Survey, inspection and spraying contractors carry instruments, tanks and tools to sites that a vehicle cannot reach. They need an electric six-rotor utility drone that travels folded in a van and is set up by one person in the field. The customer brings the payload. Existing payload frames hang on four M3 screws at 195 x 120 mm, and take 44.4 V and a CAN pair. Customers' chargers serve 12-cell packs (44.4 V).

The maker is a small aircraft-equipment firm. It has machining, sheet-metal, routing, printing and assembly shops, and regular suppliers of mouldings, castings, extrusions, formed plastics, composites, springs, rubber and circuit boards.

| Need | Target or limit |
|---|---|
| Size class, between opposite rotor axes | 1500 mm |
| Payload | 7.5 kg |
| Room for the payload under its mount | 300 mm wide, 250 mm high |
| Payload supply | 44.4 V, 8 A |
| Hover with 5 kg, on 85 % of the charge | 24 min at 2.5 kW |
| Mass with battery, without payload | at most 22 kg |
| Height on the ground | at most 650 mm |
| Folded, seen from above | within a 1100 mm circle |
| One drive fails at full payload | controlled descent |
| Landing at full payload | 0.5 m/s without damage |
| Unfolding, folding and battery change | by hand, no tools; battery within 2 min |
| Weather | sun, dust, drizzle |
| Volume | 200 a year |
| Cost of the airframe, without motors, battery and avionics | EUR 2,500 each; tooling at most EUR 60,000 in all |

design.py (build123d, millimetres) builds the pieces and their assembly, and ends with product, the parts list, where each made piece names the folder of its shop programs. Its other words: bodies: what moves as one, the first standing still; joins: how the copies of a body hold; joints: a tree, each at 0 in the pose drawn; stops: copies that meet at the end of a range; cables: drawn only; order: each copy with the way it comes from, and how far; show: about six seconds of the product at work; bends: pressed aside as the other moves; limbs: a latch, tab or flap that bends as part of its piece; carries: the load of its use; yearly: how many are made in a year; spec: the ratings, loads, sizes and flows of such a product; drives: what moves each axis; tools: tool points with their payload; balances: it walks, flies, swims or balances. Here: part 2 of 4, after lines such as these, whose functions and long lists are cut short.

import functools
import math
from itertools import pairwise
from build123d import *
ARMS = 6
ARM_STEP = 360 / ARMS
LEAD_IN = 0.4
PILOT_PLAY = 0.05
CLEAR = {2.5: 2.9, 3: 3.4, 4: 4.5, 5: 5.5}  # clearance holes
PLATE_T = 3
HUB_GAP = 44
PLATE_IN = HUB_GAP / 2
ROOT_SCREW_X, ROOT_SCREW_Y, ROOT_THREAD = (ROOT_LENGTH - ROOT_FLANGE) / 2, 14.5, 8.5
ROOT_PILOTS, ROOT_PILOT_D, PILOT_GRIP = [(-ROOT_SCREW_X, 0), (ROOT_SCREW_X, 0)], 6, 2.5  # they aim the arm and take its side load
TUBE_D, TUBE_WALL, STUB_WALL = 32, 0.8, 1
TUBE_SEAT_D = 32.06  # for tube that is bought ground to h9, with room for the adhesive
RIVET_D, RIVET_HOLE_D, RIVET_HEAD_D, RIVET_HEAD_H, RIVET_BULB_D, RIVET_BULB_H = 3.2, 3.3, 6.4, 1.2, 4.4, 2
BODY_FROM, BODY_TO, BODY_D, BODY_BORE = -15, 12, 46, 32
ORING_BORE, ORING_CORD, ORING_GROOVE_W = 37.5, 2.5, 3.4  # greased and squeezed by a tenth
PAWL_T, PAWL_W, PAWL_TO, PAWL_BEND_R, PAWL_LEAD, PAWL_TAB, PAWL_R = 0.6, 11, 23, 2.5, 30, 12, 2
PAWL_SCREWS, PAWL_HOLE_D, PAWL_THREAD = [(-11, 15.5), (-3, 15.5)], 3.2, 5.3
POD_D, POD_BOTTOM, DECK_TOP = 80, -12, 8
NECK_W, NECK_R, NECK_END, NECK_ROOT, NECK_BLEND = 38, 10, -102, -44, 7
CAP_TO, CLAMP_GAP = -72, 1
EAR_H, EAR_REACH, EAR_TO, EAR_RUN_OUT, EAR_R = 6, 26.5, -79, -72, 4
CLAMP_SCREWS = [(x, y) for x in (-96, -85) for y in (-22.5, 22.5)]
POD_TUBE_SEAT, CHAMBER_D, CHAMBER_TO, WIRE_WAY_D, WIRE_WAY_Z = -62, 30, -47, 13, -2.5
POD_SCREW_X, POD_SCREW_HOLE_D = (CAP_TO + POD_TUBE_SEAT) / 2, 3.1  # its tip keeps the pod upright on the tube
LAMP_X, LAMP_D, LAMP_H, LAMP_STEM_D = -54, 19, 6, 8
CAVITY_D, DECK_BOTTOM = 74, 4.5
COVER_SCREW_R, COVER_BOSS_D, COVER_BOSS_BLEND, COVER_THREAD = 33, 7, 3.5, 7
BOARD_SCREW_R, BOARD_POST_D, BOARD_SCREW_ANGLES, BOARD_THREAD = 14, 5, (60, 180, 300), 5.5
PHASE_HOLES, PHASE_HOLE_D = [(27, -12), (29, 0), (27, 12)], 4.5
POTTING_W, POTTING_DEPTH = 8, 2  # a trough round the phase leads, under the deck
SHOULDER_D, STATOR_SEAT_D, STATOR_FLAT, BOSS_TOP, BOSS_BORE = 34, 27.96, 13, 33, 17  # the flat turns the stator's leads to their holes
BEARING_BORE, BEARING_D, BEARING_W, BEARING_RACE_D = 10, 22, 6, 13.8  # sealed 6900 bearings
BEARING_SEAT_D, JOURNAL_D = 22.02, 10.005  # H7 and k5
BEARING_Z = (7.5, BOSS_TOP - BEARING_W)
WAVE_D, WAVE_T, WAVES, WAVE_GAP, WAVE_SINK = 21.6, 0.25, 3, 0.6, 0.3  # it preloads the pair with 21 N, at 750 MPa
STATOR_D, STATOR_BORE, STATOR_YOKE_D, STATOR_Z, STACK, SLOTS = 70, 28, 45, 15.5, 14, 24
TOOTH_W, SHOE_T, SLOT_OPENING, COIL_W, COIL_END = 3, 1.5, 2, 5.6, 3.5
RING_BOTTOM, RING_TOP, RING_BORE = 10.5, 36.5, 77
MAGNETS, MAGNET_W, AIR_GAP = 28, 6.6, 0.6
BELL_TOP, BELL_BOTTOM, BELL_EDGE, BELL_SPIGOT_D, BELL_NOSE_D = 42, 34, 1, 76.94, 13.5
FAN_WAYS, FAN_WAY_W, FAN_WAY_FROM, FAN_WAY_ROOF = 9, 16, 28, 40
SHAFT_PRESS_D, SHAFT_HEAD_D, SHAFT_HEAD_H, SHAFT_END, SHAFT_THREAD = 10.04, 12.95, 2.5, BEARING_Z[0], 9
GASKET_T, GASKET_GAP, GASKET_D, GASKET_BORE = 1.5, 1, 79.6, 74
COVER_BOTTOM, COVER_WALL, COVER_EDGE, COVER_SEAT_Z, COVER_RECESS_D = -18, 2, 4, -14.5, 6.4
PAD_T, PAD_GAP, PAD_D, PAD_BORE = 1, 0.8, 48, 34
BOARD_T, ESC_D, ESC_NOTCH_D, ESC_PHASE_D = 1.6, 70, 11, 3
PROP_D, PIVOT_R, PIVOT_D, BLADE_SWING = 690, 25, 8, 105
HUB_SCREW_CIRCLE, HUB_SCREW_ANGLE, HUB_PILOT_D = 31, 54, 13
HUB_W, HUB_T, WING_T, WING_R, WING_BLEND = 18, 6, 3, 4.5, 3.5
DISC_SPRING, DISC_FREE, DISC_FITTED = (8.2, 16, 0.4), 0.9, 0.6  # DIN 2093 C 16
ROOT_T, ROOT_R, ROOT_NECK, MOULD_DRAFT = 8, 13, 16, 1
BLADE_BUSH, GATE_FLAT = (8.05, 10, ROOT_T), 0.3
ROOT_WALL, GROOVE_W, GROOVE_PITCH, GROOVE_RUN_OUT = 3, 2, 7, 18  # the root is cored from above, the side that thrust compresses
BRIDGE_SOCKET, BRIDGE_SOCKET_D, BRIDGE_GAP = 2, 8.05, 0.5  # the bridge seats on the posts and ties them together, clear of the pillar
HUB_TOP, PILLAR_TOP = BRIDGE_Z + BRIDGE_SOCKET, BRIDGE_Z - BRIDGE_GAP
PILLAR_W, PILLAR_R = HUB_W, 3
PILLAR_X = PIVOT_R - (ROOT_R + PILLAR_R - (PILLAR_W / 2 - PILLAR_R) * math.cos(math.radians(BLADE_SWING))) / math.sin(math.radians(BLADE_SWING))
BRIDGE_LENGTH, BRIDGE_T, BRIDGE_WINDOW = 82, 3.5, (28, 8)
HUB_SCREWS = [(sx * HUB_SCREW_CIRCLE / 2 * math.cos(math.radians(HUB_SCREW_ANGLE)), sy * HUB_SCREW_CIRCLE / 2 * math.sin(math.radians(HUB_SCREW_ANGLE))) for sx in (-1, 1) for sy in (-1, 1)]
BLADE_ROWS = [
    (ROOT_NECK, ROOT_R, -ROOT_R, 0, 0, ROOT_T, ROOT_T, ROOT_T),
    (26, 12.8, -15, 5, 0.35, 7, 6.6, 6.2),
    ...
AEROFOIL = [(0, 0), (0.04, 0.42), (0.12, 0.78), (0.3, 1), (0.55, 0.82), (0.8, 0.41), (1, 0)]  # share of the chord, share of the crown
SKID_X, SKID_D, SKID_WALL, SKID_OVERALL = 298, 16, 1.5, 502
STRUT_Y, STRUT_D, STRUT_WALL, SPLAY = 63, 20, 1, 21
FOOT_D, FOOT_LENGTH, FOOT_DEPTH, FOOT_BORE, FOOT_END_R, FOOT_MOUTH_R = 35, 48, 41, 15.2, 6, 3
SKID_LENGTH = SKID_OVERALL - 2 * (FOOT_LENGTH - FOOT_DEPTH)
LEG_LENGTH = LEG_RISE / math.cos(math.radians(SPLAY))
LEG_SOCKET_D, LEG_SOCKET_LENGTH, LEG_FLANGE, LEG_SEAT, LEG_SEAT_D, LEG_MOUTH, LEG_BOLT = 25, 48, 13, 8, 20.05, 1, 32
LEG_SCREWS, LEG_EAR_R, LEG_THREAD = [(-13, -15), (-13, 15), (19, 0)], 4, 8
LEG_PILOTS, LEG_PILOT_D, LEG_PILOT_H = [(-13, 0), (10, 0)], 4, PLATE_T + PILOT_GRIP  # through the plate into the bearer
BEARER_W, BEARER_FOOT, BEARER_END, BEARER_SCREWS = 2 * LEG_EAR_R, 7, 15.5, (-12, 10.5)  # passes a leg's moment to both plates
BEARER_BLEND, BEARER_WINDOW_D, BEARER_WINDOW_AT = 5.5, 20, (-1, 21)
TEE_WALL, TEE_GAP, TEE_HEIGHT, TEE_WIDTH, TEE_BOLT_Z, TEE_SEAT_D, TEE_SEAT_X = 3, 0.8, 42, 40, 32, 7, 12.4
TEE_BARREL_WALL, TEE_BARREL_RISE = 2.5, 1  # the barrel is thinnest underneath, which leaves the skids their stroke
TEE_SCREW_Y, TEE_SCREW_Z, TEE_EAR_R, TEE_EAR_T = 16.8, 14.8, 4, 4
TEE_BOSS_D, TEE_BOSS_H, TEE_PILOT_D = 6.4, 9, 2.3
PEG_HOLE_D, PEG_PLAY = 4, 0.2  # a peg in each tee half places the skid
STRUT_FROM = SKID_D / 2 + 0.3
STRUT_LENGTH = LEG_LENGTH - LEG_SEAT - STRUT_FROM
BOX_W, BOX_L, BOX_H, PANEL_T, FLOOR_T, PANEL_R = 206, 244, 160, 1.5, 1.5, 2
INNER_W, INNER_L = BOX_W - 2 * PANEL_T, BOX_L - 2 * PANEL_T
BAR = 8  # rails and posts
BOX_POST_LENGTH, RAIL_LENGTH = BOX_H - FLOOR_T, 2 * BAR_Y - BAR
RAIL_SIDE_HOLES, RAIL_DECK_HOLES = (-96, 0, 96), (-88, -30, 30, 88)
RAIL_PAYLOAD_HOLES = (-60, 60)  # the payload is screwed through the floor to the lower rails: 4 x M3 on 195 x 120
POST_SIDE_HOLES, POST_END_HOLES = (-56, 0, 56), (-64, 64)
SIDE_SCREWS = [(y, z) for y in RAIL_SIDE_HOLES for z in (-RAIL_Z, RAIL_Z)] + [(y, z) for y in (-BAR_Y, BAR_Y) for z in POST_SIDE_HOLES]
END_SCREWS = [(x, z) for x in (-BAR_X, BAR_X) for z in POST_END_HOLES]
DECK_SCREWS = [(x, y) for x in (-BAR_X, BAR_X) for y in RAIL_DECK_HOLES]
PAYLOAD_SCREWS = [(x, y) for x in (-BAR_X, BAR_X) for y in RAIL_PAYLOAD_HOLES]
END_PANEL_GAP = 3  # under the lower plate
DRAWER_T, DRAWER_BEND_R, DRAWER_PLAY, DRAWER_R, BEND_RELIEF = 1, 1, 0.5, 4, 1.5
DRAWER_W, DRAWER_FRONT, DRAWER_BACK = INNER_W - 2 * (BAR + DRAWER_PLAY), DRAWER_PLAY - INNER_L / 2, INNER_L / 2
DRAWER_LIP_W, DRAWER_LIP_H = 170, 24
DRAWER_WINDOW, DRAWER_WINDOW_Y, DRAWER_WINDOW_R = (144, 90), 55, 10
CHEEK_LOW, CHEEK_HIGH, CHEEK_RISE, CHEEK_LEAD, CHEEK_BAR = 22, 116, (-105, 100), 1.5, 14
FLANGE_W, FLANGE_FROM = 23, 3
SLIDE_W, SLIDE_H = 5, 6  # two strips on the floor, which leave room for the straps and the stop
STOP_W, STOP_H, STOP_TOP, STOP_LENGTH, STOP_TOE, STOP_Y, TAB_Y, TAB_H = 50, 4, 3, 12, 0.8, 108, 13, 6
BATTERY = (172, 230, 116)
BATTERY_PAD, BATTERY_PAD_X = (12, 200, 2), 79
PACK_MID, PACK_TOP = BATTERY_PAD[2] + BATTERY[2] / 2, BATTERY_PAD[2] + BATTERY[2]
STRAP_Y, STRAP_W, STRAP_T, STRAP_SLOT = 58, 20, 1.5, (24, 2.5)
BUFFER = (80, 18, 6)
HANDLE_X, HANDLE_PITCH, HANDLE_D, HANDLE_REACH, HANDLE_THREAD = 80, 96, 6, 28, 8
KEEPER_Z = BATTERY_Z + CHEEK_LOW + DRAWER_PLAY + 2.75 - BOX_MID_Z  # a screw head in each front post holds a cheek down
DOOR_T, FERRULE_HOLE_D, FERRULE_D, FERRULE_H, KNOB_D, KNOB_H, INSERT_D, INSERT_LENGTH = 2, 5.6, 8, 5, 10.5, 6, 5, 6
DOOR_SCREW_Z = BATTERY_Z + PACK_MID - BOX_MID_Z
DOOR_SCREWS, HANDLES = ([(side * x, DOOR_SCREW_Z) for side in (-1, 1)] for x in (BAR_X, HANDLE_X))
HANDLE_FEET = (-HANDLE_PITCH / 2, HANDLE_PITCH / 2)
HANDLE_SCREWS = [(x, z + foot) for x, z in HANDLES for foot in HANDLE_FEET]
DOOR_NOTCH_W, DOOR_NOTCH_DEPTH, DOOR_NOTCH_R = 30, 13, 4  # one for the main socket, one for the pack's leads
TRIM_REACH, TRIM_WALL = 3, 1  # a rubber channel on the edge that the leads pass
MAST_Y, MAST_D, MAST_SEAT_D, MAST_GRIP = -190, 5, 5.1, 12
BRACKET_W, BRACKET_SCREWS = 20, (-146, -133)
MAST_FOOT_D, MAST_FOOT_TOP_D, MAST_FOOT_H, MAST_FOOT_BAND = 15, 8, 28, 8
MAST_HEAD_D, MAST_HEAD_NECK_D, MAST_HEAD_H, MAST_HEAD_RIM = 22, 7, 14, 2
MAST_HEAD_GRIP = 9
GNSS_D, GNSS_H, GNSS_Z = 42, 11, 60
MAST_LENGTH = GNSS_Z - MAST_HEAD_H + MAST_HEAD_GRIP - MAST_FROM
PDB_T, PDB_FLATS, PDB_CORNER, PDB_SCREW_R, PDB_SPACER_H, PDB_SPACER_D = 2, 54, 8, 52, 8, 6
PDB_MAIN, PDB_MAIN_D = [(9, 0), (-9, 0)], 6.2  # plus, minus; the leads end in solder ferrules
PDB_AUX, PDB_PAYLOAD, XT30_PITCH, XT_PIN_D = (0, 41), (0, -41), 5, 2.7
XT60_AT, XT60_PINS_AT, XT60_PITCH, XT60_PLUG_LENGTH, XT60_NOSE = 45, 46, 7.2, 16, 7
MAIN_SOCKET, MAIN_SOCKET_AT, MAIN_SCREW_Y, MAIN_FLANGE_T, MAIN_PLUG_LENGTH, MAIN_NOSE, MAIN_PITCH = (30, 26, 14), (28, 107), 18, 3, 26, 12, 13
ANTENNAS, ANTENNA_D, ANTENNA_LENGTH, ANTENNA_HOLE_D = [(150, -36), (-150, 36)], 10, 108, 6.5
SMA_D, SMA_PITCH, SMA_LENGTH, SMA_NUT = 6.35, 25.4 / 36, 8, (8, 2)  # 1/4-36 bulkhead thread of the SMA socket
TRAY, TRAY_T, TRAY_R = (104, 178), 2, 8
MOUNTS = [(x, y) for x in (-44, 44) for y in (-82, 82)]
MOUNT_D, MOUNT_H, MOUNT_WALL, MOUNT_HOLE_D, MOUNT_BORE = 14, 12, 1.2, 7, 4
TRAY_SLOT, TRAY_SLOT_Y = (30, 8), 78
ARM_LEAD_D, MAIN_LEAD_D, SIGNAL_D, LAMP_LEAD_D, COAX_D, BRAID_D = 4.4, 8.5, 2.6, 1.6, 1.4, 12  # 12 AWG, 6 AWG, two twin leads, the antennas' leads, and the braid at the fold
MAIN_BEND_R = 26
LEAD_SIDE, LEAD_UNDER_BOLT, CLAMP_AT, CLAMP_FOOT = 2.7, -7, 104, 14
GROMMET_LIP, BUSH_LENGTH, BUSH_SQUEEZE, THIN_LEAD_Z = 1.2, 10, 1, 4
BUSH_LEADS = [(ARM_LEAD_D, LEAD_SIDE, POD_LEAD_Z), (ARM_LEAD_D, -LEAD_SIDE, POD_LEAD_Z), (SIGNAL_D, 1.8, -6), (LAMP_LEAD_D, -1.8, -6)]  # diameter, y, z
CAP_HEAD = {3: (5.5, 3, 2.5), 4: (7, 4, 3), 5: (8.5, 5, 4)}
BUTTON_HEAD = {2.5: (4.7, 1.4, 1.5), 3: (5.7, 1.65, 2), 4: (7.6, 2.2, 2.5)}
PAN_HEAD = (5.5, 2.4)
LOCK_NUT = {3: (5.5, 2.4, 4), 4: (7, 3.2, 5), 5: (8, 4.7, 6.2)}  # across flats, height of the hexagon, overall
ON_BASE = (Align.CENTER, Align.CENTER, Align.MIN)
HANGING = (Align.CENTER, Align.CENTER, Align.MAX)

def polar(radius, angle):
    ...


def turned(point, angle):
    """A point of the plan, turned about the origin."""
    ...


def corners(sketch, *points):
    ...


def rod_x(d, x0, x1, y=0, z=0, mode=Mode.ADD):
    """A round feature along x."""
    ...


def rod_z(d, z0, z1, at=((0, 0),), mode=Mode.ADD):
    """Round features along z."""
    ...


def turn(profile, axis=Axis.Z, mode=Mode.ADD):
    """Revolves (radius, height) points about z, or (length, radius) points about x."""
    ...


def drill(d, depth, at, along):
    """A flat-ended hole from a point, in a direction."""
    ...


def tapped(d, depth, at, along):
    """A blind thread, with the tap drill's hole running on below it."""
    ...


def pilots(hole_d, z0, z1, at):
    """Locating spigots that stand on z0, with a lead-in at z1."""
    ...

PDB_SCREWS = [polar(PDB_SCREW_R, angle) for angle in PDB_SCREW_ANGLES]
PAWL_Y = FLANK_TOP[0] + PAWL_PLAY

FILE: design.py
def make_sleeve_pawl():
    """Its top lies on the lower lug, at z = 0. The tab leads the sleeve's band onto it, and takes the finger."""
    down = Axis((PAWL_TO, 0, -PAWL_T - PAWL_BEND_R), (0, 1, 0))
    along = Axis((0, 0, 0), (1, 0, 0)).located(Rot(0, PAWL_LEAD, 0))
    with BuildPart() as pawl:
        with BuildSketch() as leaf:
            with Locations((BODY_FROM, PAWL_Y)):
                Rectangle(PAWL_TO - BODY_FROM, PAWL_W, align=Align.MIN)
            fillet(leaf.vertices().group_by(Axis.X)[0], PAWL_R)
        extrude(amount=-PAWL_T)
        revolve(pawl.faces().sort_by(Axis.X)[-1], down, PAWL_LEAD)
        extrude(pawl.faces().filter_by(along).sort_by(along)[-1], PAWL_TAB)
        fillet(pawl.faces().sort_by(along)[-1].edges().sort_by(SortBy.LENGTH)[:2], PAWL_R)
        rod_z(PAWL_HOLE_D, -PAWL_T, 0, PAWL_SCREWS, Mode.SUBTRACT)
    return pawl.part


# ================================================================ pod
COVER_SCREWS = [polar(COVER_SCREW_R, 45 + 90 * k) for k in range(4)]
BOARD_SCREWS = [polar(BOARD_SCREW_R, angle) for angle in BOARD_SCREW_ANGLES]


def potting_trough():
    with BuildSketch() as trough:
        SlotArc(Edge.make_three_point_arc(*PHASE_HOLES), POTTING_W)
    return trough.sketch


def make_pod_base():
    """Tube clamp, controller housing and stator boss in one."""
    r, half, seat = POD_D / 2, NECK_W / 2, TUBE_SEAT_D / 2
    trough = Pos(0, 0, DECK_BOTTOM) * potting_trough()
    with BuildPart() as base:
        with BuildSketch(Plane.XY.offset(POD_BOTTOM)) as drum:
            Circle(r)
            with Locations((NECK_ROOT, 0)):
                Rectangle(r, NECK_W, align=(Align.MIN, Align.CENTER))
            fillet(corners(drum, (-r + 5, half), (-r + 5, -half)), NECK_BLEND)
        extrude(amount=DECK_TOP - POD_BOTTOM)
        with BuildSketch(Plane.YZ.offset(NECK_END)):
            RectangleRounded(NECK_W, NECK_W, NECK_R)
        extrude(amount=NECK_ROOT - NECK_END)
        with BuildSketch(Plane.XY.offset(-EAR_H)) as ears:
            side = [(NECK_END, EAR_REACH), (EAR_TO, EAR_REACH), (EAR_RUN_OUT, half), (POD_TUBE_SEAT, half)]
            Polygon(*[(x, -y) for x, y in side], *side[::-1], align=None)
            fillet(corners(ears, *[(x, s * y) for x, y in side[:2] for s in (1, -1)]), EAR_R)
            fillet(corners(ears, (EAR_RUN_OUT, half), (EAR_RUN_OUT, -half)), NECK_BLEND)
        extrude(amount=EAR_H - CLAMP_GAP / 2)
        with Locations((CAP_TO, 0, -CLAMP_GAP / 2)):
            Box(CAP_TO - NECK_END, POD_D, NECK_W, align=(Align.MAX, Align.CENTER, Align.MIN), mode=Mode.SUBTRACT)
        turn([(NECK_END, 0), (NECK_END, seat + LEAD_IN), (NECK_END + LEAD_IN, seat), (POD_TUBE_SEAT, seat), (POD_TUBE_SEAT, CHAMBER_D / 2),
              (CHAMBER_TO, CHAMBER_D / 2), (CHAMBER_TO, 0)], Axis.X, Mode.SUBTRACT)
        rod_x(WIRE_WAY_D, CHAMBER_TO, -CAVITY_D / 2 + 2, z=WIRE_WAY_Z, mode=Mode.SUBTRACT)
        rod_z(LAMP_STEM_D, -half, -CHAMBER_D / 4, [(LAMP_X, 0)], Mode.SUBTRACT)
        rod_z(3, -EAR_H, 0, CLAMP_SCREWS, Mode.SUBTRACT)
        rod_z(3, 0, half, [(POD_SCREW_X, 0)], Mode.SUBTRACT)
        # motor side
        rod_z(SHOULDER_D, DECK_TOP, STATOR_Z)
        with BuildSketch(Plane.XY.offset(STATOR_Z)):
            Circle(STATOR_SEAT_D / 2)
            split(bisect_by=Plane.YZ.offset(STATOR_FLAT), keep=Keep.BOTTOM)
        extrude(amount=BOSS_TOP - STATOR_Z)
        # controller side
        with BuildSketch(Plane.XY.offset(POD_BOTTOM)):
            Circle(CAVITY_D / 2)
            with PolarLocations(COVER_SCREW_R + COVER_BOSS_D, len(COVER_SCREWS), 45):
                SlotCenterToCenter(2 * COVER_BOSS_D, COVER_BOSS_D, mode=Mode.SUBTRACT)
            offset(amount=-COVER_BOSS_BLEND)
            offset(amount=COVER_BOSS_BLEND)
        extrude(amount=DECK_BOTTOM - POD_BOTTOM, mode=Mode.SUBTRACT)
        rod_z(BOARD_POST_D, DECK_BOTTOM - PAD_GAP, DECK_BOTTOM, BOARD_SCREWS)
        rod_z(BOSS_BORE, DECK_BOTTOM, BOSS_TOP, mode=Mode.SUBTRACT)
        rod_z(BEARING_SEAT_D, DECK_BOTTOM, BEARING_Z[0] + BEARING_W, mode=Mode.SUBTRACT)
        rod_z(BEARING_SEAT_D, BEARING_Z[1] - WAVE_GAP, BOSS_TOP, mode=Mode.SUBTRACT)
        rod_z(PHASE_HOLE_D, DECK_BOTTOM, DECK_TOP, PHASE_HOLES, Mode.SUBTRACT)
        extrude(trough, POTTING_DEPTH, dir=(0, 0, 1), mode=Mode.SUBTRACT)
        for x, y in COVER_SCREWS:
            tapped(3, COVER_THREAD, (x, y, POD_BOTTOM), (0, 0, 1))
        for x, y in BOARD_SCREWS:
            tapped(2.5, BOARD_THREAD, (x, y, DECK_BOTTOM - PAD_GAP), (0, 0, 1))
    return base.part


CAP_END = CAP_TO - CLAMP_GAP / 2


def make_clamp_cap():
    with BuildPart() as cap:
        with BuildSketch(Plane.YZ.offset(NECK_END)):
            RectangleRounded(NECK_W, NECK_W, NECK_R)
            Rectangle(2 * EAR_REACH, 2 * EAR_H)
            Circle(TUBE_SEAT_D / 2, mode=Mode.SUBTRACT)
            with Locations((0, CLAMP_GAP / 2)):
                Rectangle(POD_D, POD_D, align=(Align.CENTER, Align.MAX), mode=Mode.SUBTRACT)
        extrude(amount=CAP_END - NECK_END)
        rod_z(CLEAR[3], 0, EAR_H, CLAMP_SCREWS, Mode.SUBTRACT)
    return cap.part


COVER_RIM_Z = POD_BOTTOM - GASKET_GAP


def make_pod_cover():
    r, floor = POD_D / 2, COVER_BOTTOM + COVER_WALL
    with BuildPart() as cover:
        turn([(0, COVER_BOTTOM), (r - COVER_EDGE, COVER_BOTTOM), (r - 0.03, COVER_BOTTOM + COVER_EDGE), (r, COVER_RIM_Z), (GASKET_BORE / 2, COVER_RIM_Z),
              (r - COVER_EDGE - 1, floor), (0, floor)])
        with Locations(*[(x, y, floor - 0.5) for x, y in COVER_SCREWS]):
            Cone(COVER_RECESS_D / 2 + 1.6, COVER_RECESS_D / 2 + 1.5, COVER_RIM_Z - floor + 0.5, align=ON_BASE)
        rod_z(COVER_BOSS_D, COVER_RIM_Z, POD_BOTTOM, COVER_SCREWS)
        with Locations(*[(x, y, COVER_BOTTOM) for x, y in COVER_SCREWS]):
            Cone(COVER_RECESS_D / 2 + 0.1, COVER_RECESS_D / 2, COVER_SEAT_Z - COVER_BOTTOM, align=ON_BASE, mode=Mode.SUBTRACT)
        rod_z(CLEAR[3], COVER_BOTTOM, POD_BOTTOM, COVER_SCREWS, Mode.SUBTRACT)
    return cover.part


def make_ring(bore, outside, thickness):
    with BuildPart() as ring:
        rod_z(outside, 0, thickness)
        rod_z(bore, 0, thickness, mode=Mode.SUBTRACT)
    return ring.part


def make_gasket():
    return make_ring(GASKET_BORE, GASKET_D, GASKET_T)


def make_thermal_pad():
    return make_ring(PAD_BORE, PAD_D, PAD_T)


def make_speed_controller():
    """The bare board. It is fitted face down, so its y is the pod's -y."""
    with BuildPart() as board:
        with BuildSketch():
            Circle(ESC_D / 2)
            with Locations(*COVER_SCREWS):
                Circle(ESC_NOTCH_D / 2, mode=Mode.SUBTRACT)
            with Locations(*BOARD_SCREWS):
                Circle(2.7 / 2, mode=Mode.SUBTRACT)
        extrude(amount=BOARD_T)
        rod_z(ESC_PHASE_D, 0, BOARD_T, PHASE_HOLES, Mode.SUBTRACT)
    return board.part


def make_bell():
    r, bore = POD_D / 2, BEARING_BORE / 2
    with BuildPart() as bell:
        turn([(bore, BOSS_TOP), (BELL_NOSE_D / 2, BOSS_TOP), (BELL_NOSE_D / 2 + BELL_BOTTOM - BOSS_TOP, BELL_BOTTOM), (BELL_SPIGOT_D / 2 - LEAD_IN, BELL_BOTTOM),
              (BELL_SPIGOT_D / 2, BELL_BOTTOM + LEAD_IN),
              (BELL_SPIGOT_D / 2, RING_TOP), (r, RING_TOP), (r, BELL_TOP - BELL_EDGE), (r - BELL_EDGE, BELL_TOP), (bore, BELL_TOP)])
        with BuildSketch(Plane.XY.offset(BELL_BOTTOM)):
            with PolarLocations(r, FAN_WAYS):
                SlotCenterToCenter(2 * (r - FAN_WAY_FROM), FAN_WAY_W)
        extrude(amount=FAN_WAY_ROOF - BELL_BOTTOM, mode=Mode.SUBTRACT)
        rod_z(3, BELL_BOTTOM, BELL_TOP, HUB_SCREWS, Mode.SUBTRACT)
    return bell.part


def make_motor_shaft():
    """Its head centres the propeller hub and carries the thrust."""
    r, press, head, top = JOURNAL_D / 2, SHAFT_PRESS_D / 2, SHAFT_HEAD_D / 2, BELL_TOP + SHAFT_HEAD_H
    with BuildPart() as shaft:
        turn([(0, SHAFT_END), (r - LEAD_IN, SHAFT_END), (r, SHAFT_END + LEAD_IN), (r, BOSS_TOP + 0.5), (press, BOSS_TOP + 1), (press, BELL_TOP), (head, BELL_TOP),
              (head, top - LEAD_IN), (head - LEAD_IN, top), (0, top)])
        tapped(4, SHAFT_THREAD, (0, 0, SHAFT_END), (0, 0, 1))
    return shaft.part


# ================================================================ propeller
def make_propeller_hub():
    with BuildPart() as hub:
        with BuildSketch() as wings:
            SlotCenterToCenter(2 * PIVOT_R, HUB_W)
            RectangleRounded(2 * (HUB_SCREWS[-1][0] + WING_R), 2 * (HUB_SCREWS[-1][1] + WING_R), WING_R)
            fillet([v for v in wings.vertices() if abs(abs(v.Y) - HUB_W / 2) < 0.01 and abs(v.X) < PIVOT_R - 1], WING_BLEND)
        extrude(amount=WING_T)
        with BuildSketch():
            SlotCenterToCenter(2 * PIVOT_R, HUB_W)
        extrude(amount=HUB_T)
        with BuildSketch():
            RectangleRounded(2 * (PILLAR_X + PILLAR_R), PILLAR_W, PILLAR_R)
        extrude(amount=PILLAR_TOP)
        rod_z(PIVOT_D, 0, HUB_TOP, PIVOTS)
        rod_z(4, 0, HUB_TOP, PIVOTS, Mode.SUBTRACT)
        rod_z(HUB_PILOT_D, 0, HUB_TOP, mode=Mode.SUBTRACT)
        rod_z(CLEAR[3], 0, WING_T, HUB_SCREWS, Mode.SUBTRACT)
    return hub.part


PIVOTS = [(PIVOT_R, 0), (-PIVOT_R, 0)]


def make_bridge():
    with BuildPart() as bridge:
        with BuildSketch():
            SlotOverall(BRIDGE_LENGTH, HUB_W)
            SlotOverall(*BRIDGE_WINDOW, mode=Mode.SUBTRACT)
        extrude(amount=BRIDGE_T)
        rod_z(CLEAR[4], 0, BRIDGE_T, PIVOTS, Mode.SUBTRACT)
        rod_z(BRIDGE_SOCKET_D, 0, BRIDGE_SOCKET, PIVOTS, Mode.SUBTRACT)
    return bridge.part


def blade_section(x, lead, trail, pitch, rise, thick, lead_t, trail_t):
    """A flat-bottomed aerofoil with blunt edges, which lean in by the mould's draft."""
    slope, draft = math.tan(math.radians(pitch)), math.tan(math.radians(MOULD_DRAFT))
    under = lambda y: rise + y * slope - thick / 2
    front, back = lead - lead_t * draft, trail + trail_t * draft
    crown = thick - lead_t + 0.3 * (lead_t - trail_t)
    top = [(x, y := front + (back - front) * u, under(y) + lead_t + (trail_t - lead_t) * u + crown * v) for u, v in AEROFOIL]
    nose, tail = (x, lead, under(lead)), (x, trail, under(trail))
    return Wire([Edge.make_line(nose, top[0]), Edge.make_spline([Vector(p) for p in top], parameters=[u ** 0.75 for u, _ in AEROFOIL]),
        Edge.make_line(top[-1], tail), Edge.make_line(tail, nose)])


def blade_grooves():
    """One round the back of the eye that runs on along both sides of the neck, and one between. None crosses the pull, and their floors rise to run out."""
    r, end = ROOT_R - ROOT_WALL - GROOVE_W / 2, BLADE_ROWS[2][0]
    x = math.sqrt(r ** 2 - GROOVE_PITCH ** 2)
    with BuildPart() as grooves:
        with BuildSketch():
            SlotArc(Edge.make_three_point_arc((x, GROOVE_PITCH), (-r, 0), (x, -GROOVE_PITCH)), GROOVE_W)
            for start, y in ((x, GROOVE_PITCH), (r, 0), (x, -GROOVE_PITCH)):
                SlotCenterPoint(((start + end) / 2, y), (end, y), GROOVE_W)
        extrude(amount=ROOT_T, taper=-MOULD_DRAFT)
        split(bisect_by=Plane(Pos(ROOT_NECK, 0, 0) * Rot(0, -GROOVE_RUN_OUT, 0)), keep=Keep.TOP)
    return grooves.part


@functools.cache
def make_blade_ccw():
    vane, grooves = Solid.make_loft([blade_section(*row) for row in BLADE_ROWS]), blade_grooves()
    with BuildPart() as blade:
        with BuildSketch(Plane.XY.offset(-ROOT_T / 2)):
            Circle(ROOT_R)
            Rectangle(ROOT_NECK + 2, 2 * ROOT_R, align=(Align.MIN, Align.CENTER))
            split(bisect_by=Plane.YZ.offset(GATE_FLAT - ROOT_R), keep=Keep.TOP)
        extrude(amount=ROOT_T, taper=MOULD_DRAFT)
        split(bisect_by=Plane.YZ.offset(ROOT_NECK), keep=Keep.BOTTOM)
        add(vane)
        add(grooves, mode=Mode.SUBTRACT)
        rod_z(BLADE_BUSH[1], -ROOT_T, ROOT_T, mode=Mode.SUBTRACT)
    return blade.part


def make_blade_cw():
    other_hand = make_blade_ccw()
    with BuildPart() as blade:
        add(other_hand)
        mirror(about=Plane.XZ, mode=Mode.REPLACE)
    return blade.part


# ================================================================ landing gear
def make_leg_socket():
    """Its origin is where the strut's axis meets the underside of the lower plate."""
    leg = Plane(Rot(0, -SPLAY, 0))
    with BuildPart() as socket:
        with BuildSketch() as flange:
            Polygon(LEG_SCREWS[0], (6, -11), LEG_SCREWS[2], (6, 11), LEG_SCREWS[1], align=None)
            offset(amount=LEG_EAR_R)
        extrude(amount=-2 * LEG_FLANGE)
        split(bisect_by=leg.offset(-LEG_FLANGE), keep=Keep.TOP)
        with Locations(leg.offset(-LEG_FLANGE)):
            Cylinder(LEG_SOCKET_D / 2, LEG_SOCKET_LENGTH - LEG_FLANGE, align=HANGING)
        with Locations(leg.offset(-LEG_SEAT)):
            Cylinder(LEG_SEAT_D / 2, LEG_SOCKET_LENGTH, align=HANGING, mode=Mode.SUBTRACT)
        with Locations(leg.offset(-LEG_SOCKET_LENGTH)):
            Cone(LEG_SEAT_D / 2 + LEG_MOUTH, LEG_SEAT_D / 2, LEG_MOUTH, align=ON_BASE, mode=Mode.SUBTRACT)
        pilots(LEG_PILOT_D, 0, LEG_PILOT_H, LEG_PILOTS)
        drill(CLEAR[3], 2 * LEG_SOCKET_D, leg.from_local_coords((0, LEG_SOCKET_D, -LEG_BOLT)), (0, -1, 0))
        for x, y in LEG_SCREWS[:2]:
            tapped(3, LEG_THREAD, (x, y, 0), (0, 0, -1))
        drill(3, LEG_THREAD, (*LEG_SCREWS[2], 0), (0, 0, -1))
    return socket.part


def make_leg_bearer():
    """Stands between the plates over a leg socket, whose screws pass through its foot."""
    (heel, reach), toe, half = LEG_SCREWS[1], LEG_SCREWS[2][0], BEARER_W / 2
    with BuildPart() as bearer:
        with BuildSketch() as foot:
            SlotCenterPoint((heel, 0), (heel, reach), BEARER_W)
            SlotCenterPoint(((heel + toe) / 2, 0), (toe, 0), BEARER_W)
            fillet(corners(foot, (heel + half, half), (heel + half, -half)), BEARER_BLEND)
        extrude(amount=BEARER_FOOT)
        with Locations((heel - half, 0)):
            Box(BEARER_END - heel + half, BEARER_W, HUB_GAP, align=(Align.MIN, Align.CENTER, Align.MIN))
        drill(BEARER_WINDOW_D, BEARER_W, (BEARER_WINDOW_AT[0], half, BEARER_WINDOW_AT[1]), (0, -1, 0))
        rod_z(CLEAR[3], 0, BEARER_FOOT, LEG_SCREWS, Mode.SUBTRACT)
        rod_z(LEG_PILOT_D, 0, PILOT_GRIP + 1, LEG_PILOTS, Mode.SUBTRACT)
        for x in BEARER_SCREWS:
            tapped(4, ROOT_THREAD, (x, 0, HUB_GAP), (0, 0, -1))
    return bearer.part


STRUT_TOP_HOLE, STRUT_FOOT_HOLE = LEG_LENGTH - LEG_BOLT - STRUT_FROM, TEE_BOLT_Z - STRUT_FROM


def make_strut():
    with BuildPart() as strut:
        rod_z(STRUT_D, 0, STRUT_LENGTH)
        rod_z(STRUT_D - 2 * STRUT_WALL, 0, STRUT_LENGTH, mode=Mode.SUBTRACT)
        drill(CLEAR[3], STRUT_D, (0, STRUT_D / 2, STRUT_TOP_HOLE), (0, -1, 0))
        drill(CLEAR[3], STRUT_D, (STRUT_D / 2, 0, STRUT_FOOT_HOLE), (-1, 0, 0))
    return strut.part


PEG_HOLES = [SKID_LENGTH / 2 + y for y in (-STRUT_Y, STRUT_Y)]


def make_skid():
    with BuildPart() as skid:
        rod_z(SKID_D, 0, SKID_LENGTH)
        rod_z(SKID_D - 2 * SKID_WALL, 0, SKID_LENGTH, mode=Mode.SUBTRACT)
        for z in PEG_HOLES:
            drill(PEG_HOLE_D, SKID_D, (SKID_D / 2, 0, z), (-1, 0, 0))
    return skid.part


TEE_EAR_X = TEE_GAP / 2 + TEE_EAR_T


def tee_body(share, past, mode):
    """A barrel round the skid, and a socket that tapers into it, so that nothing hangs below the barrel. share: how much of the walls."""
    socket, barrel = STRUT_D / 2 + share * TEE_WALL, SKID_D / 2 + share * TEE_BARREL_WALL
    with BuildSketch(Plane.XZ) as section:
        Polygon((0, 0), (0, TEE_HEIGHT + past), (-socket, TEE_HEIGHT + past), (-socket, STRUT_FROM - 1), (0.5 - barrel, 0), align=None)
    revolve(section.sketch, Axis.Z, mode=mode)
    with Locations((0, 0, share * TEE_BARREL_RISE)):
        Cylinder(barrel, TEE_WIDTH + 2 * past, rotation=(90, 0, 0), mode=mode)

def make_tee_half():
    """Two of these, face to face, clamp a strut (along z) to a skid (along y). Each one's screw goes into the other's boss."""
    with BuildPart() as half:
        tee_body(1, 0, Mode.ADD)
        with BuildSketch(Plane.YZ):
            with Locations((0, TEE_SCREW_Z / 2 + TEE_EAR_R / 2 + 1)):
                RectangleRounded(2 * (TEE_SCREW_Y + TEE_EAR_R), TEE_SCREW_Z + TEE_EAR_R - 2, TEE_EAR_R)
        extrude(amount=TEE_EAR_X, taper=MOULD_DRAFT)
        drill(TEE_SEAT_D, TEE_WALL, (TEE_SEAT_X, 0, TEE_BOLT_Z), (1, 0, 0))
        with BuildSketch(Plane.YZ):
            with Locations((-TEE_SCREW_Y, TEE_SCREW_Z)):
                Circle(TEE_BOSS_D / 2)
        extrude(amount=TEE_GAP / 2 + TEE_BOSS_H, taper=MOULD_DRAFT)
        with BuildSketch(Plane.YZ):
            with Locations((0, TEE_HEIGHT)):
                Rectangle(TEE_WIDTH, 2 * TEE_HEIGHT, align=(Align.CENTER, Align.MAX))
        extrude(amount=STRUT_D, taper=MOULD_DRAFT, mode=Mode.INTERSECT)
        split(bisect_by=Plane.YZ.offset(TEE_GAP / 2), keep=Keep.TOP)
        tee_body(0, 1, Mode.SUBTRACT)
        with BuildSketch(Plane.YZ.offset(SKID_D / 2 + 1.5)):
            Circle((PEG_HOLE_D - PEG_PLAY) / 2)
        extrude(amount=-SKID_WALL - 1.5, taper=MOULD_DRAFT)
        for d, y, z in ((TEE_PILOT_D, -TEE_SCREW_Y, TEE_SCREW_Z), (CLEAR[3], TEE_SCREW_Y, TEE_SCREW_Z), (CLEAR[3], 0, TEE_BOLT_Z)):
            drill(d, STRUT_D, (0, y, z), (1, 0, 0))
    return half.part


def make_skid_cap():
    """Its mouth is at z = 0."""
    with BuildPart() as cap:
        rod_z(FOOT_D, 0, FOOT_LENGTH)
        fillet(cap.edges().sort_by(Axis.Z)[-1], FOOT_END_R)
        fillet(cap.edges().sort_by(Axis.Z)[0], FOOT_MOUTH_R)
        rod_z(FOOT_BORE, 0, FOOT_DEPTH, mode=Mode.SUBTRACT)
    return cap.part


# ================================================================ box
def panel(width, height, thickness, holes, middle=0):
    with BuildPart() as sheet:
        with BuildSketch():
            with Locations((0, middle)):
                RectangleRounded(width, height, PANEL_R)
            with Locations(*holes):
                Circle(CLEAR[3] / 2, mode=Mode.SUBTRACT)
        extrude(amount=thickness)
    return sheet.part


def end_panel(thickness, holes):
    return panel(BOX_W, BOX_H - END_PANEL_GAP, thickness, holes, -(FLOOR_T + END_PANEL_GAP) / 2)


def make_box_side():
    return panel(INNER_L, BOX_H, PANEL_T, SIDE_SCREWS, -FLOOR_T / 2)


def make_box_end():
    return end_panel(PANEL_T, END_SCREWS)


PACK_LEADS_X = MAIN_SOCKET_AT[0] - MAIN_PITCH - 2 * MAIN_BEND_R
DOOR_NOTCHES = [(-x, BOX_POST_LENGTH / 2 - END_PANEL_GAP) for x in (MAIN_SOCKET_AT[0], PACK_LEADS_X)]


def make_door():
    """It faces aft, so its x is the aircraft's -x."""
    blank = end_panel(DOOR_T, HANDLE_SCREWS)
    with BuildPart() as door:
        add(blank)
        rod_z(FERRULE_HOLE_D, 0, DOOR_T, DOOR_SCREWS, Mode.SUBTRACT)
        with BuildSketch():
            with Locations(*DOOR_NOTCHES):
                RectangleRounded(DOOR_NOTCH_W, 2 * DOOR_NOTCH_DEPTH, DOOR_NOTCH_R)
        extrude(amount=DOOR_T, mode=Mode.SUBTRACT)
    return door.part


def make_box_floor():
    return panel(INNER_W, INNER_L, FLOOR_T, DECK_SCREWS + PAYLOAD_SCREWS)


DRAWER_BEND = DRAWER_BEND_R + DRAWER_T
STRAP_SLOTS = [(side * (BATTERY[0] + STRAP_T - DRAWER_PLAY) / 2, y) for side in (1, -1) for y in (-STRAP_Y, STRAP_Y)]
DECK_HALF, DECK_END, LIP_FROM = DRAWER_W / 2 - DRAWER_BEND, DRAWER_BACK - DRAWER_BEND, DRAWER_FRONT + DRAWER_BEND


def drawer_deck():
    """What stays flat, up to where the bends begin."""
    window_front = DRAWER_WINDOW_Y - DRAWER_WINDOW[1] / 2
    with BuildSketch() as deck:
        with Locations((0, DRAWER_FRONT)):
            Rectangle(2 * DECK_HALF, DECK_END - DRAWER_FRONT, align=(Align.CENTER, Align.MIN))
            Rectangle(DRAWER_LIP_W + BEND_RELIEF, 2 * DRAWER_BEND, mode=Mode.SUBTRACT)
        with Locations(*[(side * (DRAWER_LIP_W + BEND_RELIEF) / 2, DRAWER_FRONT) for side in (1, -1)]):
            SlotOverall(2 * (DRAWER_BEND + BEND_RELIEF), BEND_RELIEF, rotation=90, mode=Mode.SUBTRACT)
        with Locations((0, -DRAWER_WINDOW_Y), (0, DRAWER_WINDOW_Y)):
            RectangleRounded(*DRAWER_WINDOW, DRAWER_WINDOW_R, mode=Mode.SUBTRACT)
        with Locations(*STRAP_SLOTS):
            SlotOverall(*STRAP_SLOT, rotation=90, mode=Mode.SUBTRACT)
        with Locations((0, window_front)):
            Rectangle(STOP_W, TAB_Y - DRAWER_BEND - window_front, align=(Align.CENTER, Align.MIN))
    return deck.sketch


def drawer_cheek():
    """Along the drawer, and up from its deck: a triangle of three bars."""
    (rise, top), lead = CHEEK_RISE, CHEEK_LEAD
    slope = (CHEEK_HIGH - CHEEK_LOW) / (top - rise)
    under = CHEEK_LOW - CHEEK_BAR * math.hypot(1, slope)
    with BuildSketch() as window:
        Polygon((rise + (CHEEK_BAR - under) / slope, CHEEK_BAR), (top, CHEEK_BAR), (top, under + CHEEK_HIGH - CHEEK_LOW), align=None)
        fillet(window.vertices(), DRAWER_R)
    with BuildSketch() as cheek:
        Polygon((DRAWER_FRONT, DRAWER_BEND_R), (DECK_END, DRAWER_BEND_R), (DECK_END, CHEEK_HIGH), (top, CHEEK_HIGH), (rise, CHEEK_LOW),
                (DRAWER_FRONT + lead, CHEEK_LOW), (DRAWER_FRONT, CHEEK_LOW - lead), align=None)
        add(window.sketch, mode=Mode.SUBTRACT)
    return cheek.sketch


def square_bend(plane, centre, quarter, start, end):
    """That quarter of a ring of the drawer's sheet, between two offsets of a plane."""
    with BuildSketch(plane.offset(start)) as ring:
        with Locations(centre):
            Circle(DRAWER_BEND)
            Circle(DRAWER_BEND_R, mode=Mode.SUBTRACT)
            Rectangle(BAR, BAR, align=quarter, mode=Mode.INTERSECT)
    extrude(ring.sketch, end - start, dir=plane.z_dir)


def make_drawer():
    """Its deck's top is at z = 0. The cheeks and the front lip are folded up, a flange in from each cheek, and the stop's tab down."""
    deck, cheek, low, high = drawer_deck(), drawer_cheek(), Align.MIN, Align.MAX
    with BuildPart() as drawer:
        square_bend(Plane.XZ, (DECK_HALF, DRAWER_BEND_R), (low, high), -DECK_END, -DRAWER_FRONT)
        extrude(Plane.YZ.offset(DRAWER_W / 2) * cheek, DRAWER_T, dir=(-1, 0, 0))
        square_bend(Plane.XY, (DECK_HALF, DECK_END), (low, low), FLANGE_FROM, CHEEK_HIGH)
        with BuildSketch(Plane.XZ.offset(-DRAWER_BACK)) as flange:
            with Locations((DECK_HALF, FLANGE_FROM)):
                Rectangle(FLANGE_W - DRAWER_BEND, CHEEK_HIGH - FLANGE_FROM, align=(high, low))
            fillet(flange.vertices().group_by(Axis.X)[0], DRAWER_R)
            with Locations(*[(HANDLE_X, PACK_MID + foot) for foot in HANDLE_FEET]):
                Circle(CLEAR[3] / 2, mode=Mode.SUBTRACT)
        extrude(amount=DRAWER_T)
        mirror(about=Plane.YZ)
        extrude(deck, DRAWER_T, dir=(0, 0, -1))
        square_bend(Plane.YZ, (LIP_FROM, DRAWER_BEND_R), (high, high), -DRAWER_LIP_W / 2, DRAWER_LIP_W / 2)
        with BuildSketch(Plane.XZ.offset(-DRAWER_FRONT)) as lip:
            with Locations((0, DRAWER_BEND_R)):
                Rectangle(DRAWER_LIP_W, DRAWER_LIP_H - DRAWER_BEND_R, align=(Align.CENTER, low))
            fillet(lip.vertices().group_by(Axis.Y)[-1], DRAWER_R)
        extrude(amount=-DRAWER_T)
        square_bend(Plane.YZ, (TAB_Y - DRAWER_BEND, -DRAWER_BEND), (low, low), -STOP_W / 2, STOP_W / 2)
        with Locations((0, TAB_Y, -DRAWER_BEND)):
            Box(STOP_W, DRAWER_T, TAB_H - DRAWER_BEND, align=(Align.CENTER, high, high))
    return drawer.part


SLIDE_LENGTH = DRAWER_BACK - DRAWER_FRONT
STOP_SECTION = [(0, 0), (STOP_LENGTH, 0), (STOP_LENGTH, STOP_TOE), (STOP_TOP, STOP_H), (0, STOP_H)]


def make_drawer_slide():
    with BuildPart() as slide:
        Box(SLIDE_LENGTH, SLIDE_W, SLIDE_H)
    return slide.part


def make_drawer_stop():
    """Square to the front. On its way in, the drawer's tab rides up the back."""
    with BuildPart() as stop:
        with BuildSketch(Plane.YZ):
            Polygon(*STOP_SECTION, align=None)
        extrude(amount=STOP_W / 2, both=True)
    return stop.part


RAIL_THREADS = [(3, z, (1, 0)) for z in RAIL_SIDE_HOLES] + [(3, z, (0, 1)) for z in RAIL_DECK_HOLES + RAIL_PAYLOAD_HOLES]  # size, place, the face that it enters
POST_THREADS = [(3, z, (1, 0)) for z in (*POST_SIDE_HOLES, KEEPER_Z)] + [(3, z, (0, 1)) for z in POST_END_HOLES] + [(INSERT_D, DOOR_SCREW_Z, (0, 1))]


def tapped_bar(length, threads):
    with BuildPart() as bar:
        Box(BAR, BAR, length)
        for d, z, (x, y) in threads:
            drill(d, BAR, (x * BAR / 2, y * BAR / 2, z), (-x, -y, 0))
    return bar.part


def make_box_rail():
    return tapped_bar(RAIL_LENGTH, RAIL_THREADS)


def make_box_post():
    return tapped_bar(BOX_POST_LENGTH, POST_THREADS)


def make_battery_buffer():
    with BuildPart() as buffer:
        with BuildSketch():
            RectangleRounded(*BUFFER[:2], BUFFER[2])
        extrude(amount=BUFFER[2])
    return buffer.part


# ================================================================ mast, tray, distribution board
def make_mast_bracket():
    with BuildPart() as bracket:
        with BuildSketch():
            with Locations((0, (MAST_Y + BRACKET_SCREWS[1]) / 2 - MAST_Y)):
                SlotCenterToCenter(BRACKET_SCREWS[1] - MAST_Y, BRACKET_W, rotation=90)
        extrude(amount=PLATE_T)
        rod_z(CLEAR[3], 0, PLATE_T, [(0, y - MAST_Y) for y in BRACKET_SCREWS], Mode.SUBTRACT)
        rod_z(CLEAR[4], 0, PLATE_T, mode=Mode.SUBTRACT)
    return bracket.part


def make_mast_foot():
    with BuildPart() as foot:
        turn([(0, 0), (MAST_FOOT_D / 2, 0), (MAST_FOOT_D / 2, MAST_FOOT_BAND), (MAST_FOOT_TOP_D / 2, MAST_FOOT_H), (0, MAST_FOOT_H)])
        rod_z(MAST_SEAT_D, MAST_FOOT_H - MAST_GRIP, MAST_FOOT_H, mode=Mode.SUBTRACT)
        tapped(4, ROOT_THREAD, (0, 0, 0), (0, 0, 1))
    return foot.part


def make_mast():
    with BuildPart() as mast:
        rod_z(MAST_D, 0, MAST_LENGTH)
    return mast.part


def make_mast_head():
    neck, rim = MAST_HEAD_NECK_D / 2, MAST_HEAD_D / 2
    with BuildPart() as head:
        turn([(0, 0), (neck, 0), (neck, MAST_HEAD_H / 2), (rim, MAST_HEAD_H - MAST_HEAD_RIM), (rim, MAST_HEAD_H), (0, MAST_HEAD_H)])
        rod_z(MAST_SEAT_D, 0, MAST_HEAD_GRIP, mode=Mode.SUBTRACT)
    return head.part


def make_tray():
    with BuildPart() as tray:
        with BuildSketch():
            RectangleRounded(*TRAY, TRAY_R)
            with Locations((0, -TRAY_SLOT_Y), (0, TRAY_SLOT_Y)):
                SlotOverall(*TRAY_SLOT, mode=Mode.SUBTRACT)
        extrude(amount=TRAY_T)
        rod_z(MOUNT_HOLE_D, 0, TRAY_T, MOUNTS, Mode.SUBTRACT)
    return tray.part


def make_distribution_board():
    with BuildPart() as board:
        with BuildSketch() as outline:
            RegularPolygon(PDB_FLATS, ARMS, major_radius=False, rotation=ARM_STEP / 2)
            fillet(outline.vertices(), PDB_CORNER)
        extrude(amount=PDB_T)
        rod_z(3.2, 0, PDB_T, PDB_SCREWS, Mode.SUBTRACT)
        rod_z(PDB_MAIN_D, 0, PDB_T, PDB_MAIN, Mode.SUBTRACT)
        for side in (1, -1):
            pins = [turned((XT60_PINS_AT, side * XT60_PITCH / 2), k * ARM_STEP) for k in range(ARMS)] + [(x + side * XT30_PITCH / 2, y) for x, y in (PDB_AUX, PDB_PAYLOAD)]
            rod_z(XT_PIN_D, 0, PDB_T, pins, Mode.SUBTRACT)
    return board.part


# ================================================================ bought parts
def key_socket(top, key, depth):
    with BuildSketch(Plane.XY.offset(top)) as hexagon:
        RegularPolygon(key / 2, 6, major_radius=False)
    extrude(hexagon.sketch, -depth, mode=Mode.SUBTRACT)


def make_cap_screw(d, length):
    head, high, key = CAP_HEAD[d]
    with BuildPart() as screw:
        turn([(0, -length), (0.39 * d, -length), (d / 2, 0.12 * d - length), (d / 2, 0), (head / 2, 0), (head / 2, 0.9 * high), (0.45 * head, high), (0, high)])
        key_socket(high, key, 0.55 * high)
    return screw.part


def make_button_screw(d, length):
    head, high, key = BUTTON_HEAD[d]
    with BuildPart() as screw:
        turn([(0, -length), (0.39 * d, -length), (d / 2, 0.12 * d - length), (d / 2, 0), (head / 2, 0), (head / 2, 0.15 * high), (0.455 * head, 0.4 * high),
              (0.22 * head, high), (0, high)])
        key_socket(high, key, 0.6 * high)
    return screw.part


def make_tapping_screw(d, length):
    head, high = PAN_HEAD
    with BuildPart() as screw:
        turn([(0, -length), (0.1 * d, -length), (d / 2, 0.8 * d - length), (d / 2, 0), (head / 2, 0), (head / 2, 0.55 * high), (0.33 * head, high), (0, high)])
        with Locations((0, 0, high)):
            for angle in (0, 90):
                Box(d, 0.7, 0.55 * high, rotation=(0, 0, angle), align=HANGING, mode=Mode.SUBTRACT)
    return screw.part


def make_lock_nut(d):
    flats, body, high = LOCK_NUT[d]
    with BuildPart() as nut:
        with BuildSketch():
            RegularPolygon(flats / 2, 6, major_radius=False)
        extrude(amount=body)
        with Locations((0, 0, body)):
            Cone(0.47 * flats, 0.4 * flats, high - body, align=ON_BASE)
        rod_z(d, 0, high, mode=Mode.SUBTRACT)
    return nut.part


DOOR_SCREW_LENGTH = FERRULE_H + DOOR_T + INSERT_LENGTH


def make_thumb_screw():
    with BuildPart() as screw:
        rod_z(KNOB_D, 0, KNOB_H)
        chamfer(screw.edges().sort_by(Axis.Z)[-1], 1)
        rod_z(3, -DOOR_SCREW_LENGTH, 0)
    return screw.part


def make_ferrule():
    """Keeps its thumb screw in the door. Its knurled shank is pressed in."""
    with BuildPart() as ferrule:
        rod_z(FERRULE_D, 0, FERRULE_H)
        rod_z(FERRULE_HOLE_D + 0.08, 0.1 - DOOR_T, 0)
        rod_z(CLEAR[3], -DOOR_T, FERRULE_H, mode=Mode.SUBTRACT)
    return ferrule.part


def make_handle():
    half, top = HANDLE_PITCH / 2, HANDLE_REACH - HANDLE_D / 2
    with BuildPart() as handle:
        with BuildLine(Plane.XZ):
            FilletPolyline((-half, 0), (-half, top), (half, top), (half, 0), radius=2 * HANDLE_D)
        with BuildSketch():
            with Locations((-half, 0)):
                Circle(HANDLE_D / 2)
        sweep()
        rod_z(3, 0, HANDLE_THREAD, [(-half, 0), (half, 0)], Mode.SUBTRACT)
    return handle.part


def make_blind_rivet(socket_d, wall):
    """As set, through a socket and the tube in it."""
    r, grip = RIVET_D / 2, (socket_d - TUBE_D) / 2 + wall + 0.1
    with BuildPart() as rivet:
        turn([(0, -grip - RIVET_BULB_H), (r, -grip - RIVET_BULB_H), (RIVET_BULB_D / 2, -grip - RIVET_BULB_H / 4), (r, -grip),
              (r, 0), (RIVET_HEAD_D / 2, 0), (RIVET_HEAD_D / 2, 0.3), (r, RIVET_HEAD_H), (0, RIVET_HEAD_H)])
    return rivet.part


def make_grommet(hole, bore, wall):
    """Lines a hole from z = 0 to the wall's thickness."""
    with BuildPart() as grommet:
        rod_z(hole, 0, wall)
        for z in (-GROMMET_LIP, wall):
            rod_z(hole + 2 * GROMMET_LIP, z, z + GROMMET_LIP)
        rod_z(bore, -GROMMET_LIP, wall + GROMMET_LIP, mode=Mode.SUBTRACT)
    return grommet.part


def make_cable_bush():
    """Seals and grips the four leads that enter a pod."""
    with BuildPart() as bush:
        rod_x(WIRE_WAY_D + BUSH_SQUEEZE, 0, BUSH_LENGTH)
        rod_x(WIRE_WAY_D + 2 * GROMMET_LIP, -GROMMET_LIP, 0)
        for d, y, z in BUSH_LEADS:
            rod_x(d, -GROMMET_LIP, BUSH_LENGTH, y, z - WIRE_WAY_Z, Mode.SUBTRACT)
    return bush.part


def make_lead_potting():
    trough = potting_trough()
    with BuildPart() as potting:
        extrude(trough, POTTING_DEPTH, dir=(0, 0, 1))
        rod_z(ARM_LEAD_D, 0, POTTING_DEPTH, PHASE_HOLES, Mode.SUBTRACT)
    return potting.part


def make_cable_clamp():
    """A stick-on foot, with a loop round an arm's two supply leads."""
    rise, loop = PLATE_IN + LEAD_UNDER_BOLT, (2 * LEAD_SIDE + ARM_LEAD_D, ARM_LEAD_D)
    with BuildPart() as clamp:
        Box(CLAMP_FOOT, CLAMP_FOOT, 2, align=ON_BASE)
        with BuildSketch(Plane.YZ):
            Rectangle(3, rise, align=(Align.CENTER, Align.MIN))
            with Locations((0, rise)):
                SlotOverall(loop[0] + 2.4, loop[1] + 2.4)
                SlotOverall(*loop, mode=Mode.SUBTRACT)
        extrude(amount=2.5, both=True)
    return clamp.part


def make_wave_washer():
    """1.1 high when free. It is drawn a little into the bearing ring that it presses on."""
    swing, steps = (WAVE_GAP + WAVE_SINK - WAVE_T) / 2, 8 * WAVES
    rims = [Edge.make_spline([Vector(*polar(d / 2, 360 * k / steps), swing * (1 - math.cos(math.tau * WAVES * k / steps))) for k in range(steps)], periodic=True)
            for d in (BOSS_BORE, WAVE_D)]
    with BuildPart() as washer:
        add(Solid.extrude(Face.make_surface_from_curves(*rims), (0, 0, WAVE_T)))
    return washer.part


def make_disc_spring():
    """Free, with its outer rim up. It is drawn a little into the washer that it presses on."""
    bore, rim, thickness = DISC_SPRING[0] / 2, DISC_SPRING[1] / 2, DISC_SPRING[2]
    with BuildPart() as spring:
        turn([(bore, 0), (rim, DISC_FREE - thickness), (rim, DISC_FREE), (bore, thickness)])
    return spring.part


def make_oring():
    with BuildPart() as ring:
        Torus((ORING_BORE + ORING_CORD) / 2, ORING_CORD / 2)
    return ring.part


def make_pillar(d, height, thread):
    """A standoff with an M3 thread in each end."""
    with BuildPart() as pillar:
        rod_z(d, 0, height)
        rod_z(3, 0, thread, mode=Mode.SUBTRACT)
        rod_z(3, height - thread, height, mode=Mode.SUBTRACT)
    return pillar.part


def make_rubber_mount():
    """A hollow ball with a neck at each end, which buttons into the upper plate and into the tray."""
    neck, lip, top = MOUNT_HOLE_D / 2, MOUNT_HOLE_D / 2 + GROMMET_LIP, MOUNT_H + TRAY_T
    with BuildPart() as mount:
        turn([(0, -PLATE_T - GROMMET_LIP), (lip, -PLATE_T - GROMMET_LIP), (lip, -PLATE_T), (neck, -PLATE_T), (neck, 0), (lip, 0), (lip, MOUNT_H), (neck, MOUNT_H),
              (neck, top), (lip, top), (lip, top + GROMMET_LIP), (0, top + GROMMET_LIP)])
        with BuildSketch(Plane.XZ):
            with Locations((0, MOUNT_H / 2)):
                Circle(MOUNT_D / 2)
                Rectangle(MOUNT_D, MOUNT_H, align=(Align.MIN, Align.CENTER), mode=Mode.INTERSECT)
        revolve()
        with Locations((0, 0, MOUNT_H / 2)):
            Sphere(MOUNT_D / 2 - MOUNT_WALL, mode=Mode.SUBTRACT)
        rod_z(MOUNT_BORE, -MOUNT_H, 2 * MOUNT_H, mode=Mode.SUBTRACT)
    return mount.part


def make_stator():
    with BuildPart() as stator:
        with BuildSketch():
            Circle(STATOR_D / 2)
            Circle(STATOR_D / 2 - SHOE_T, mode=Mode.SUBTRACT)
            with PolarLocations(STATOR_D / 2, SLOTS, 180 / SLOTS):
                Rectangle(4 * SHOE_T, SLOT_OPENING, mode=Mode.SUBTRACT)
            with PolarLocations(STATOR_BORE / 2, SLOTS):
                Rectangle((STATOR_D - STATOR_BORE - SHOE_T) / 2, TOOTH_W, align=(Align.MIN, Align.CENTER))
            Circle(STATOR_YOKE_D / 2)
            Circle(STATOR_BORE / 2, mode=Mode.SUBTRACT)
            with Locations((STATOR_FLAT + PILOT_PLAY, 0)):
                Rectangle(SHOE_T, STATOR_BORE / 2, align=(Align.MIN, Align.CENTER))
        extrude(amount=STACK)
        with BuildSketch(Plane.XY.offset(-COIL_END)):
            with PolarLocations(STATOR_YOKE_D / 2 + 0.5, SLOTS):
                Rectangle((STATOR_D - STATOR_YOKE_D) / 2 - SHOE_T - 1, COIL_W, align=(Align.MIN, Align.CENTER))
        extrude(amount=STACK + 2 * COIL_END)
    return stator.part


def make_magnet_ring():
    with BuildPart() as ring:
        rod_z(POD_D, RING_BOTTOM, RING_TOP)
        rod_z(RING_BORE, RING_BOTTOM, RING_TOP, mode=Mode.SUBTRACT)
        with BuildSketch(Plane.XY.offset(STATOR_Z)):
            with PolarLocations(STATOR_D / 2 + AIR_GAP, MAGNETS):
                Rectangle((RING_BORE - STATOR_D) / 2, MAGNET_W, align=(Align.MIN, Align.CENTER))
        extrude(amount=STACK)
    return ring.part


def make_lamp():
    with BuildPart() as lamp:
        rod_z(LAMP_D, -LAMP_H, 0)
        fillet(lamp.edges().sort_by(Axis.Z)[0], LAMP_H - 2)
        rod_z(LAMP_STEM_D - 0.1, 0, 5)
    return lamp.part


def make_gnss():
    with BuildPart() as puck:
        rod_z(GNSS_D, 0, GNSS_H)
        fillet(puck.edges().sort_by(Axis.Z)[-1], 7)
        fillet(puck.edges().sort_by(Axis.Z)[0], 3)
    return puck.part


def make_radio_antenna():
    """It hangs under z = 0 by its threaded socket."""
    with BuildPart() as antenna:
        rod_z(ANTENNA_D, -ANTENNA_LENGTH, 0)
        fillet(antenna.edges().sort_by(Axis.Z)[0], ANTENNA_D / 3)
        rod_z(SMA_D, 0, SMA_LENGTH)
    return antenna.part


def make_antenna_nut():
    with BuildPart() as nut:
        with BuildSketch():
            RegularPolygon(SMA_NUT[0] / 2, 6, major_radius=False)
            Circle(SMA_D / 2, mode=Mode.SUBTRACT)
        extrude(amount=SMA_NUT[1])
    return nut.part


def make_case(length, width, height):
    """A cased unit, with a row of sockets in each end."""
    with BuildPart() as case:
        with BuildSketch():
            RectangleRounded(length, width, 4)
        extrude(amount=height)
        chamfer(case.edges().group_by(Axis.Z)[-1], 1)
        with Locations((-length / 2, 0, height / 2), (length / 2, 0, height / 2)):
            Box(2, width - 12, 6, mode=Mode.SUBTRACT)
    return case.part


def make_battery():
    with BuildPart() as pack:
        Box(*BATTERY, align=ON_BASE)
        fillet(pack.edges().filter_by(Axis.Y).group_by(Axis.Z)[-1], 6)
    return pack.part


def make_battery_pad():
    with BuildPart() as pad:
        Box(*BATTERY_PAD, align=ON_BASE)
    return pad.part


def make_edge_trim():
    """Lines a notch of the door. Its origin is the middle of the notch's mouth."""
    with BuildPart() as trim:
        with BuildSketch(Plane.XY.offset(-TRIM_WALL)):
            for grown, mode in ((TRIM_REACH, Mode.ADD), (-TRIM_WALL, Mode.SUBTRACT)):
                RectangleRounded(DOOR_NOTCH_W + 2 * grown, 2 * (DOOR_NOTCH_DEPTH + grown), DOOR_NOTCH_R + grown, mode=mode)
        extrude(amount=DOOR_T + 2 * TRIM_WALL)
        with BuildSketch():
            Rectangle(BOX_W, BOX_H)
            RectangleRounded(DOOR_NOTCH_W, 2 * DOOR_NOTCH_DEPTH, DOOR_NOTCH_R, mode=Mode.SUBTRACT)
        extrude(amount=DOOR_T, mode=Mode.SUBTRACT)
        split(bisect_by=Plane.XZ, keep=Keep.TOP)
    return trim.part


def make_strap():
    with BuildPart() as strap:
        with BuildSketch(Plane.XZ) as loop:
            with Locations((0, -DRAWER_T - STRAP_T)):
                Rectangle(BATTERY[0] + 2 * STRAP_T, PACK_TOP + DRAWER_T + 2 * STRAP_T, align=(Align.CENTER, Align.MIN))
            with Locations((0, -DRAWER_T)):
                Rectangle(BATTERY[0], PACK_TOP + DRAWER_T, align=(Align.CENTER, Align.MIN), mode=Mode.SUBTRACT)
            fillet(loop.vertices().group_by(Axis.Y)[-1], 6 + STRAP_T)
            fillet([v for v in loop.vertices() if abs(v.Y - PACK_TOP) < 0.01], 6)
        extrude(amount=STRAP_W / 2, both=True)
    return strap.part


def keyed_nose(x, length, size, mode, tight=0):
    """The keyed outline of a power plug: two corners are cut off."""
    _, width, height = size
    with BuildSketch(Plane.YZ.offset(x)) as outline:
        with Locations((0, height / 2)):
            Rectangle(width - 2 + tight, height - 2 + tight)
        chamfer(outline.vertices().group_by(Axis.X)[0], height / 5)
    extrude(outline.sketch, length, mode=mode)


def make_socket(nose, size):
    with BuildPart() as socket:
        Box(*size, align=(Align.MIN, Align.CENTER, Align.MIN))
        keyed_nose(size[0], -nose, size, Mode.SUBTRACT)
    return socket.part


def make_plug(length, nose, size):
    with BuildPart() as plug:
        Box(length, *size[1:], align=(Align.MIN, Align.CENTER, Align.MIN))
        keyed_nose(0, -nose, size, Mode.ADD, tight=0.04)
    return plug.part
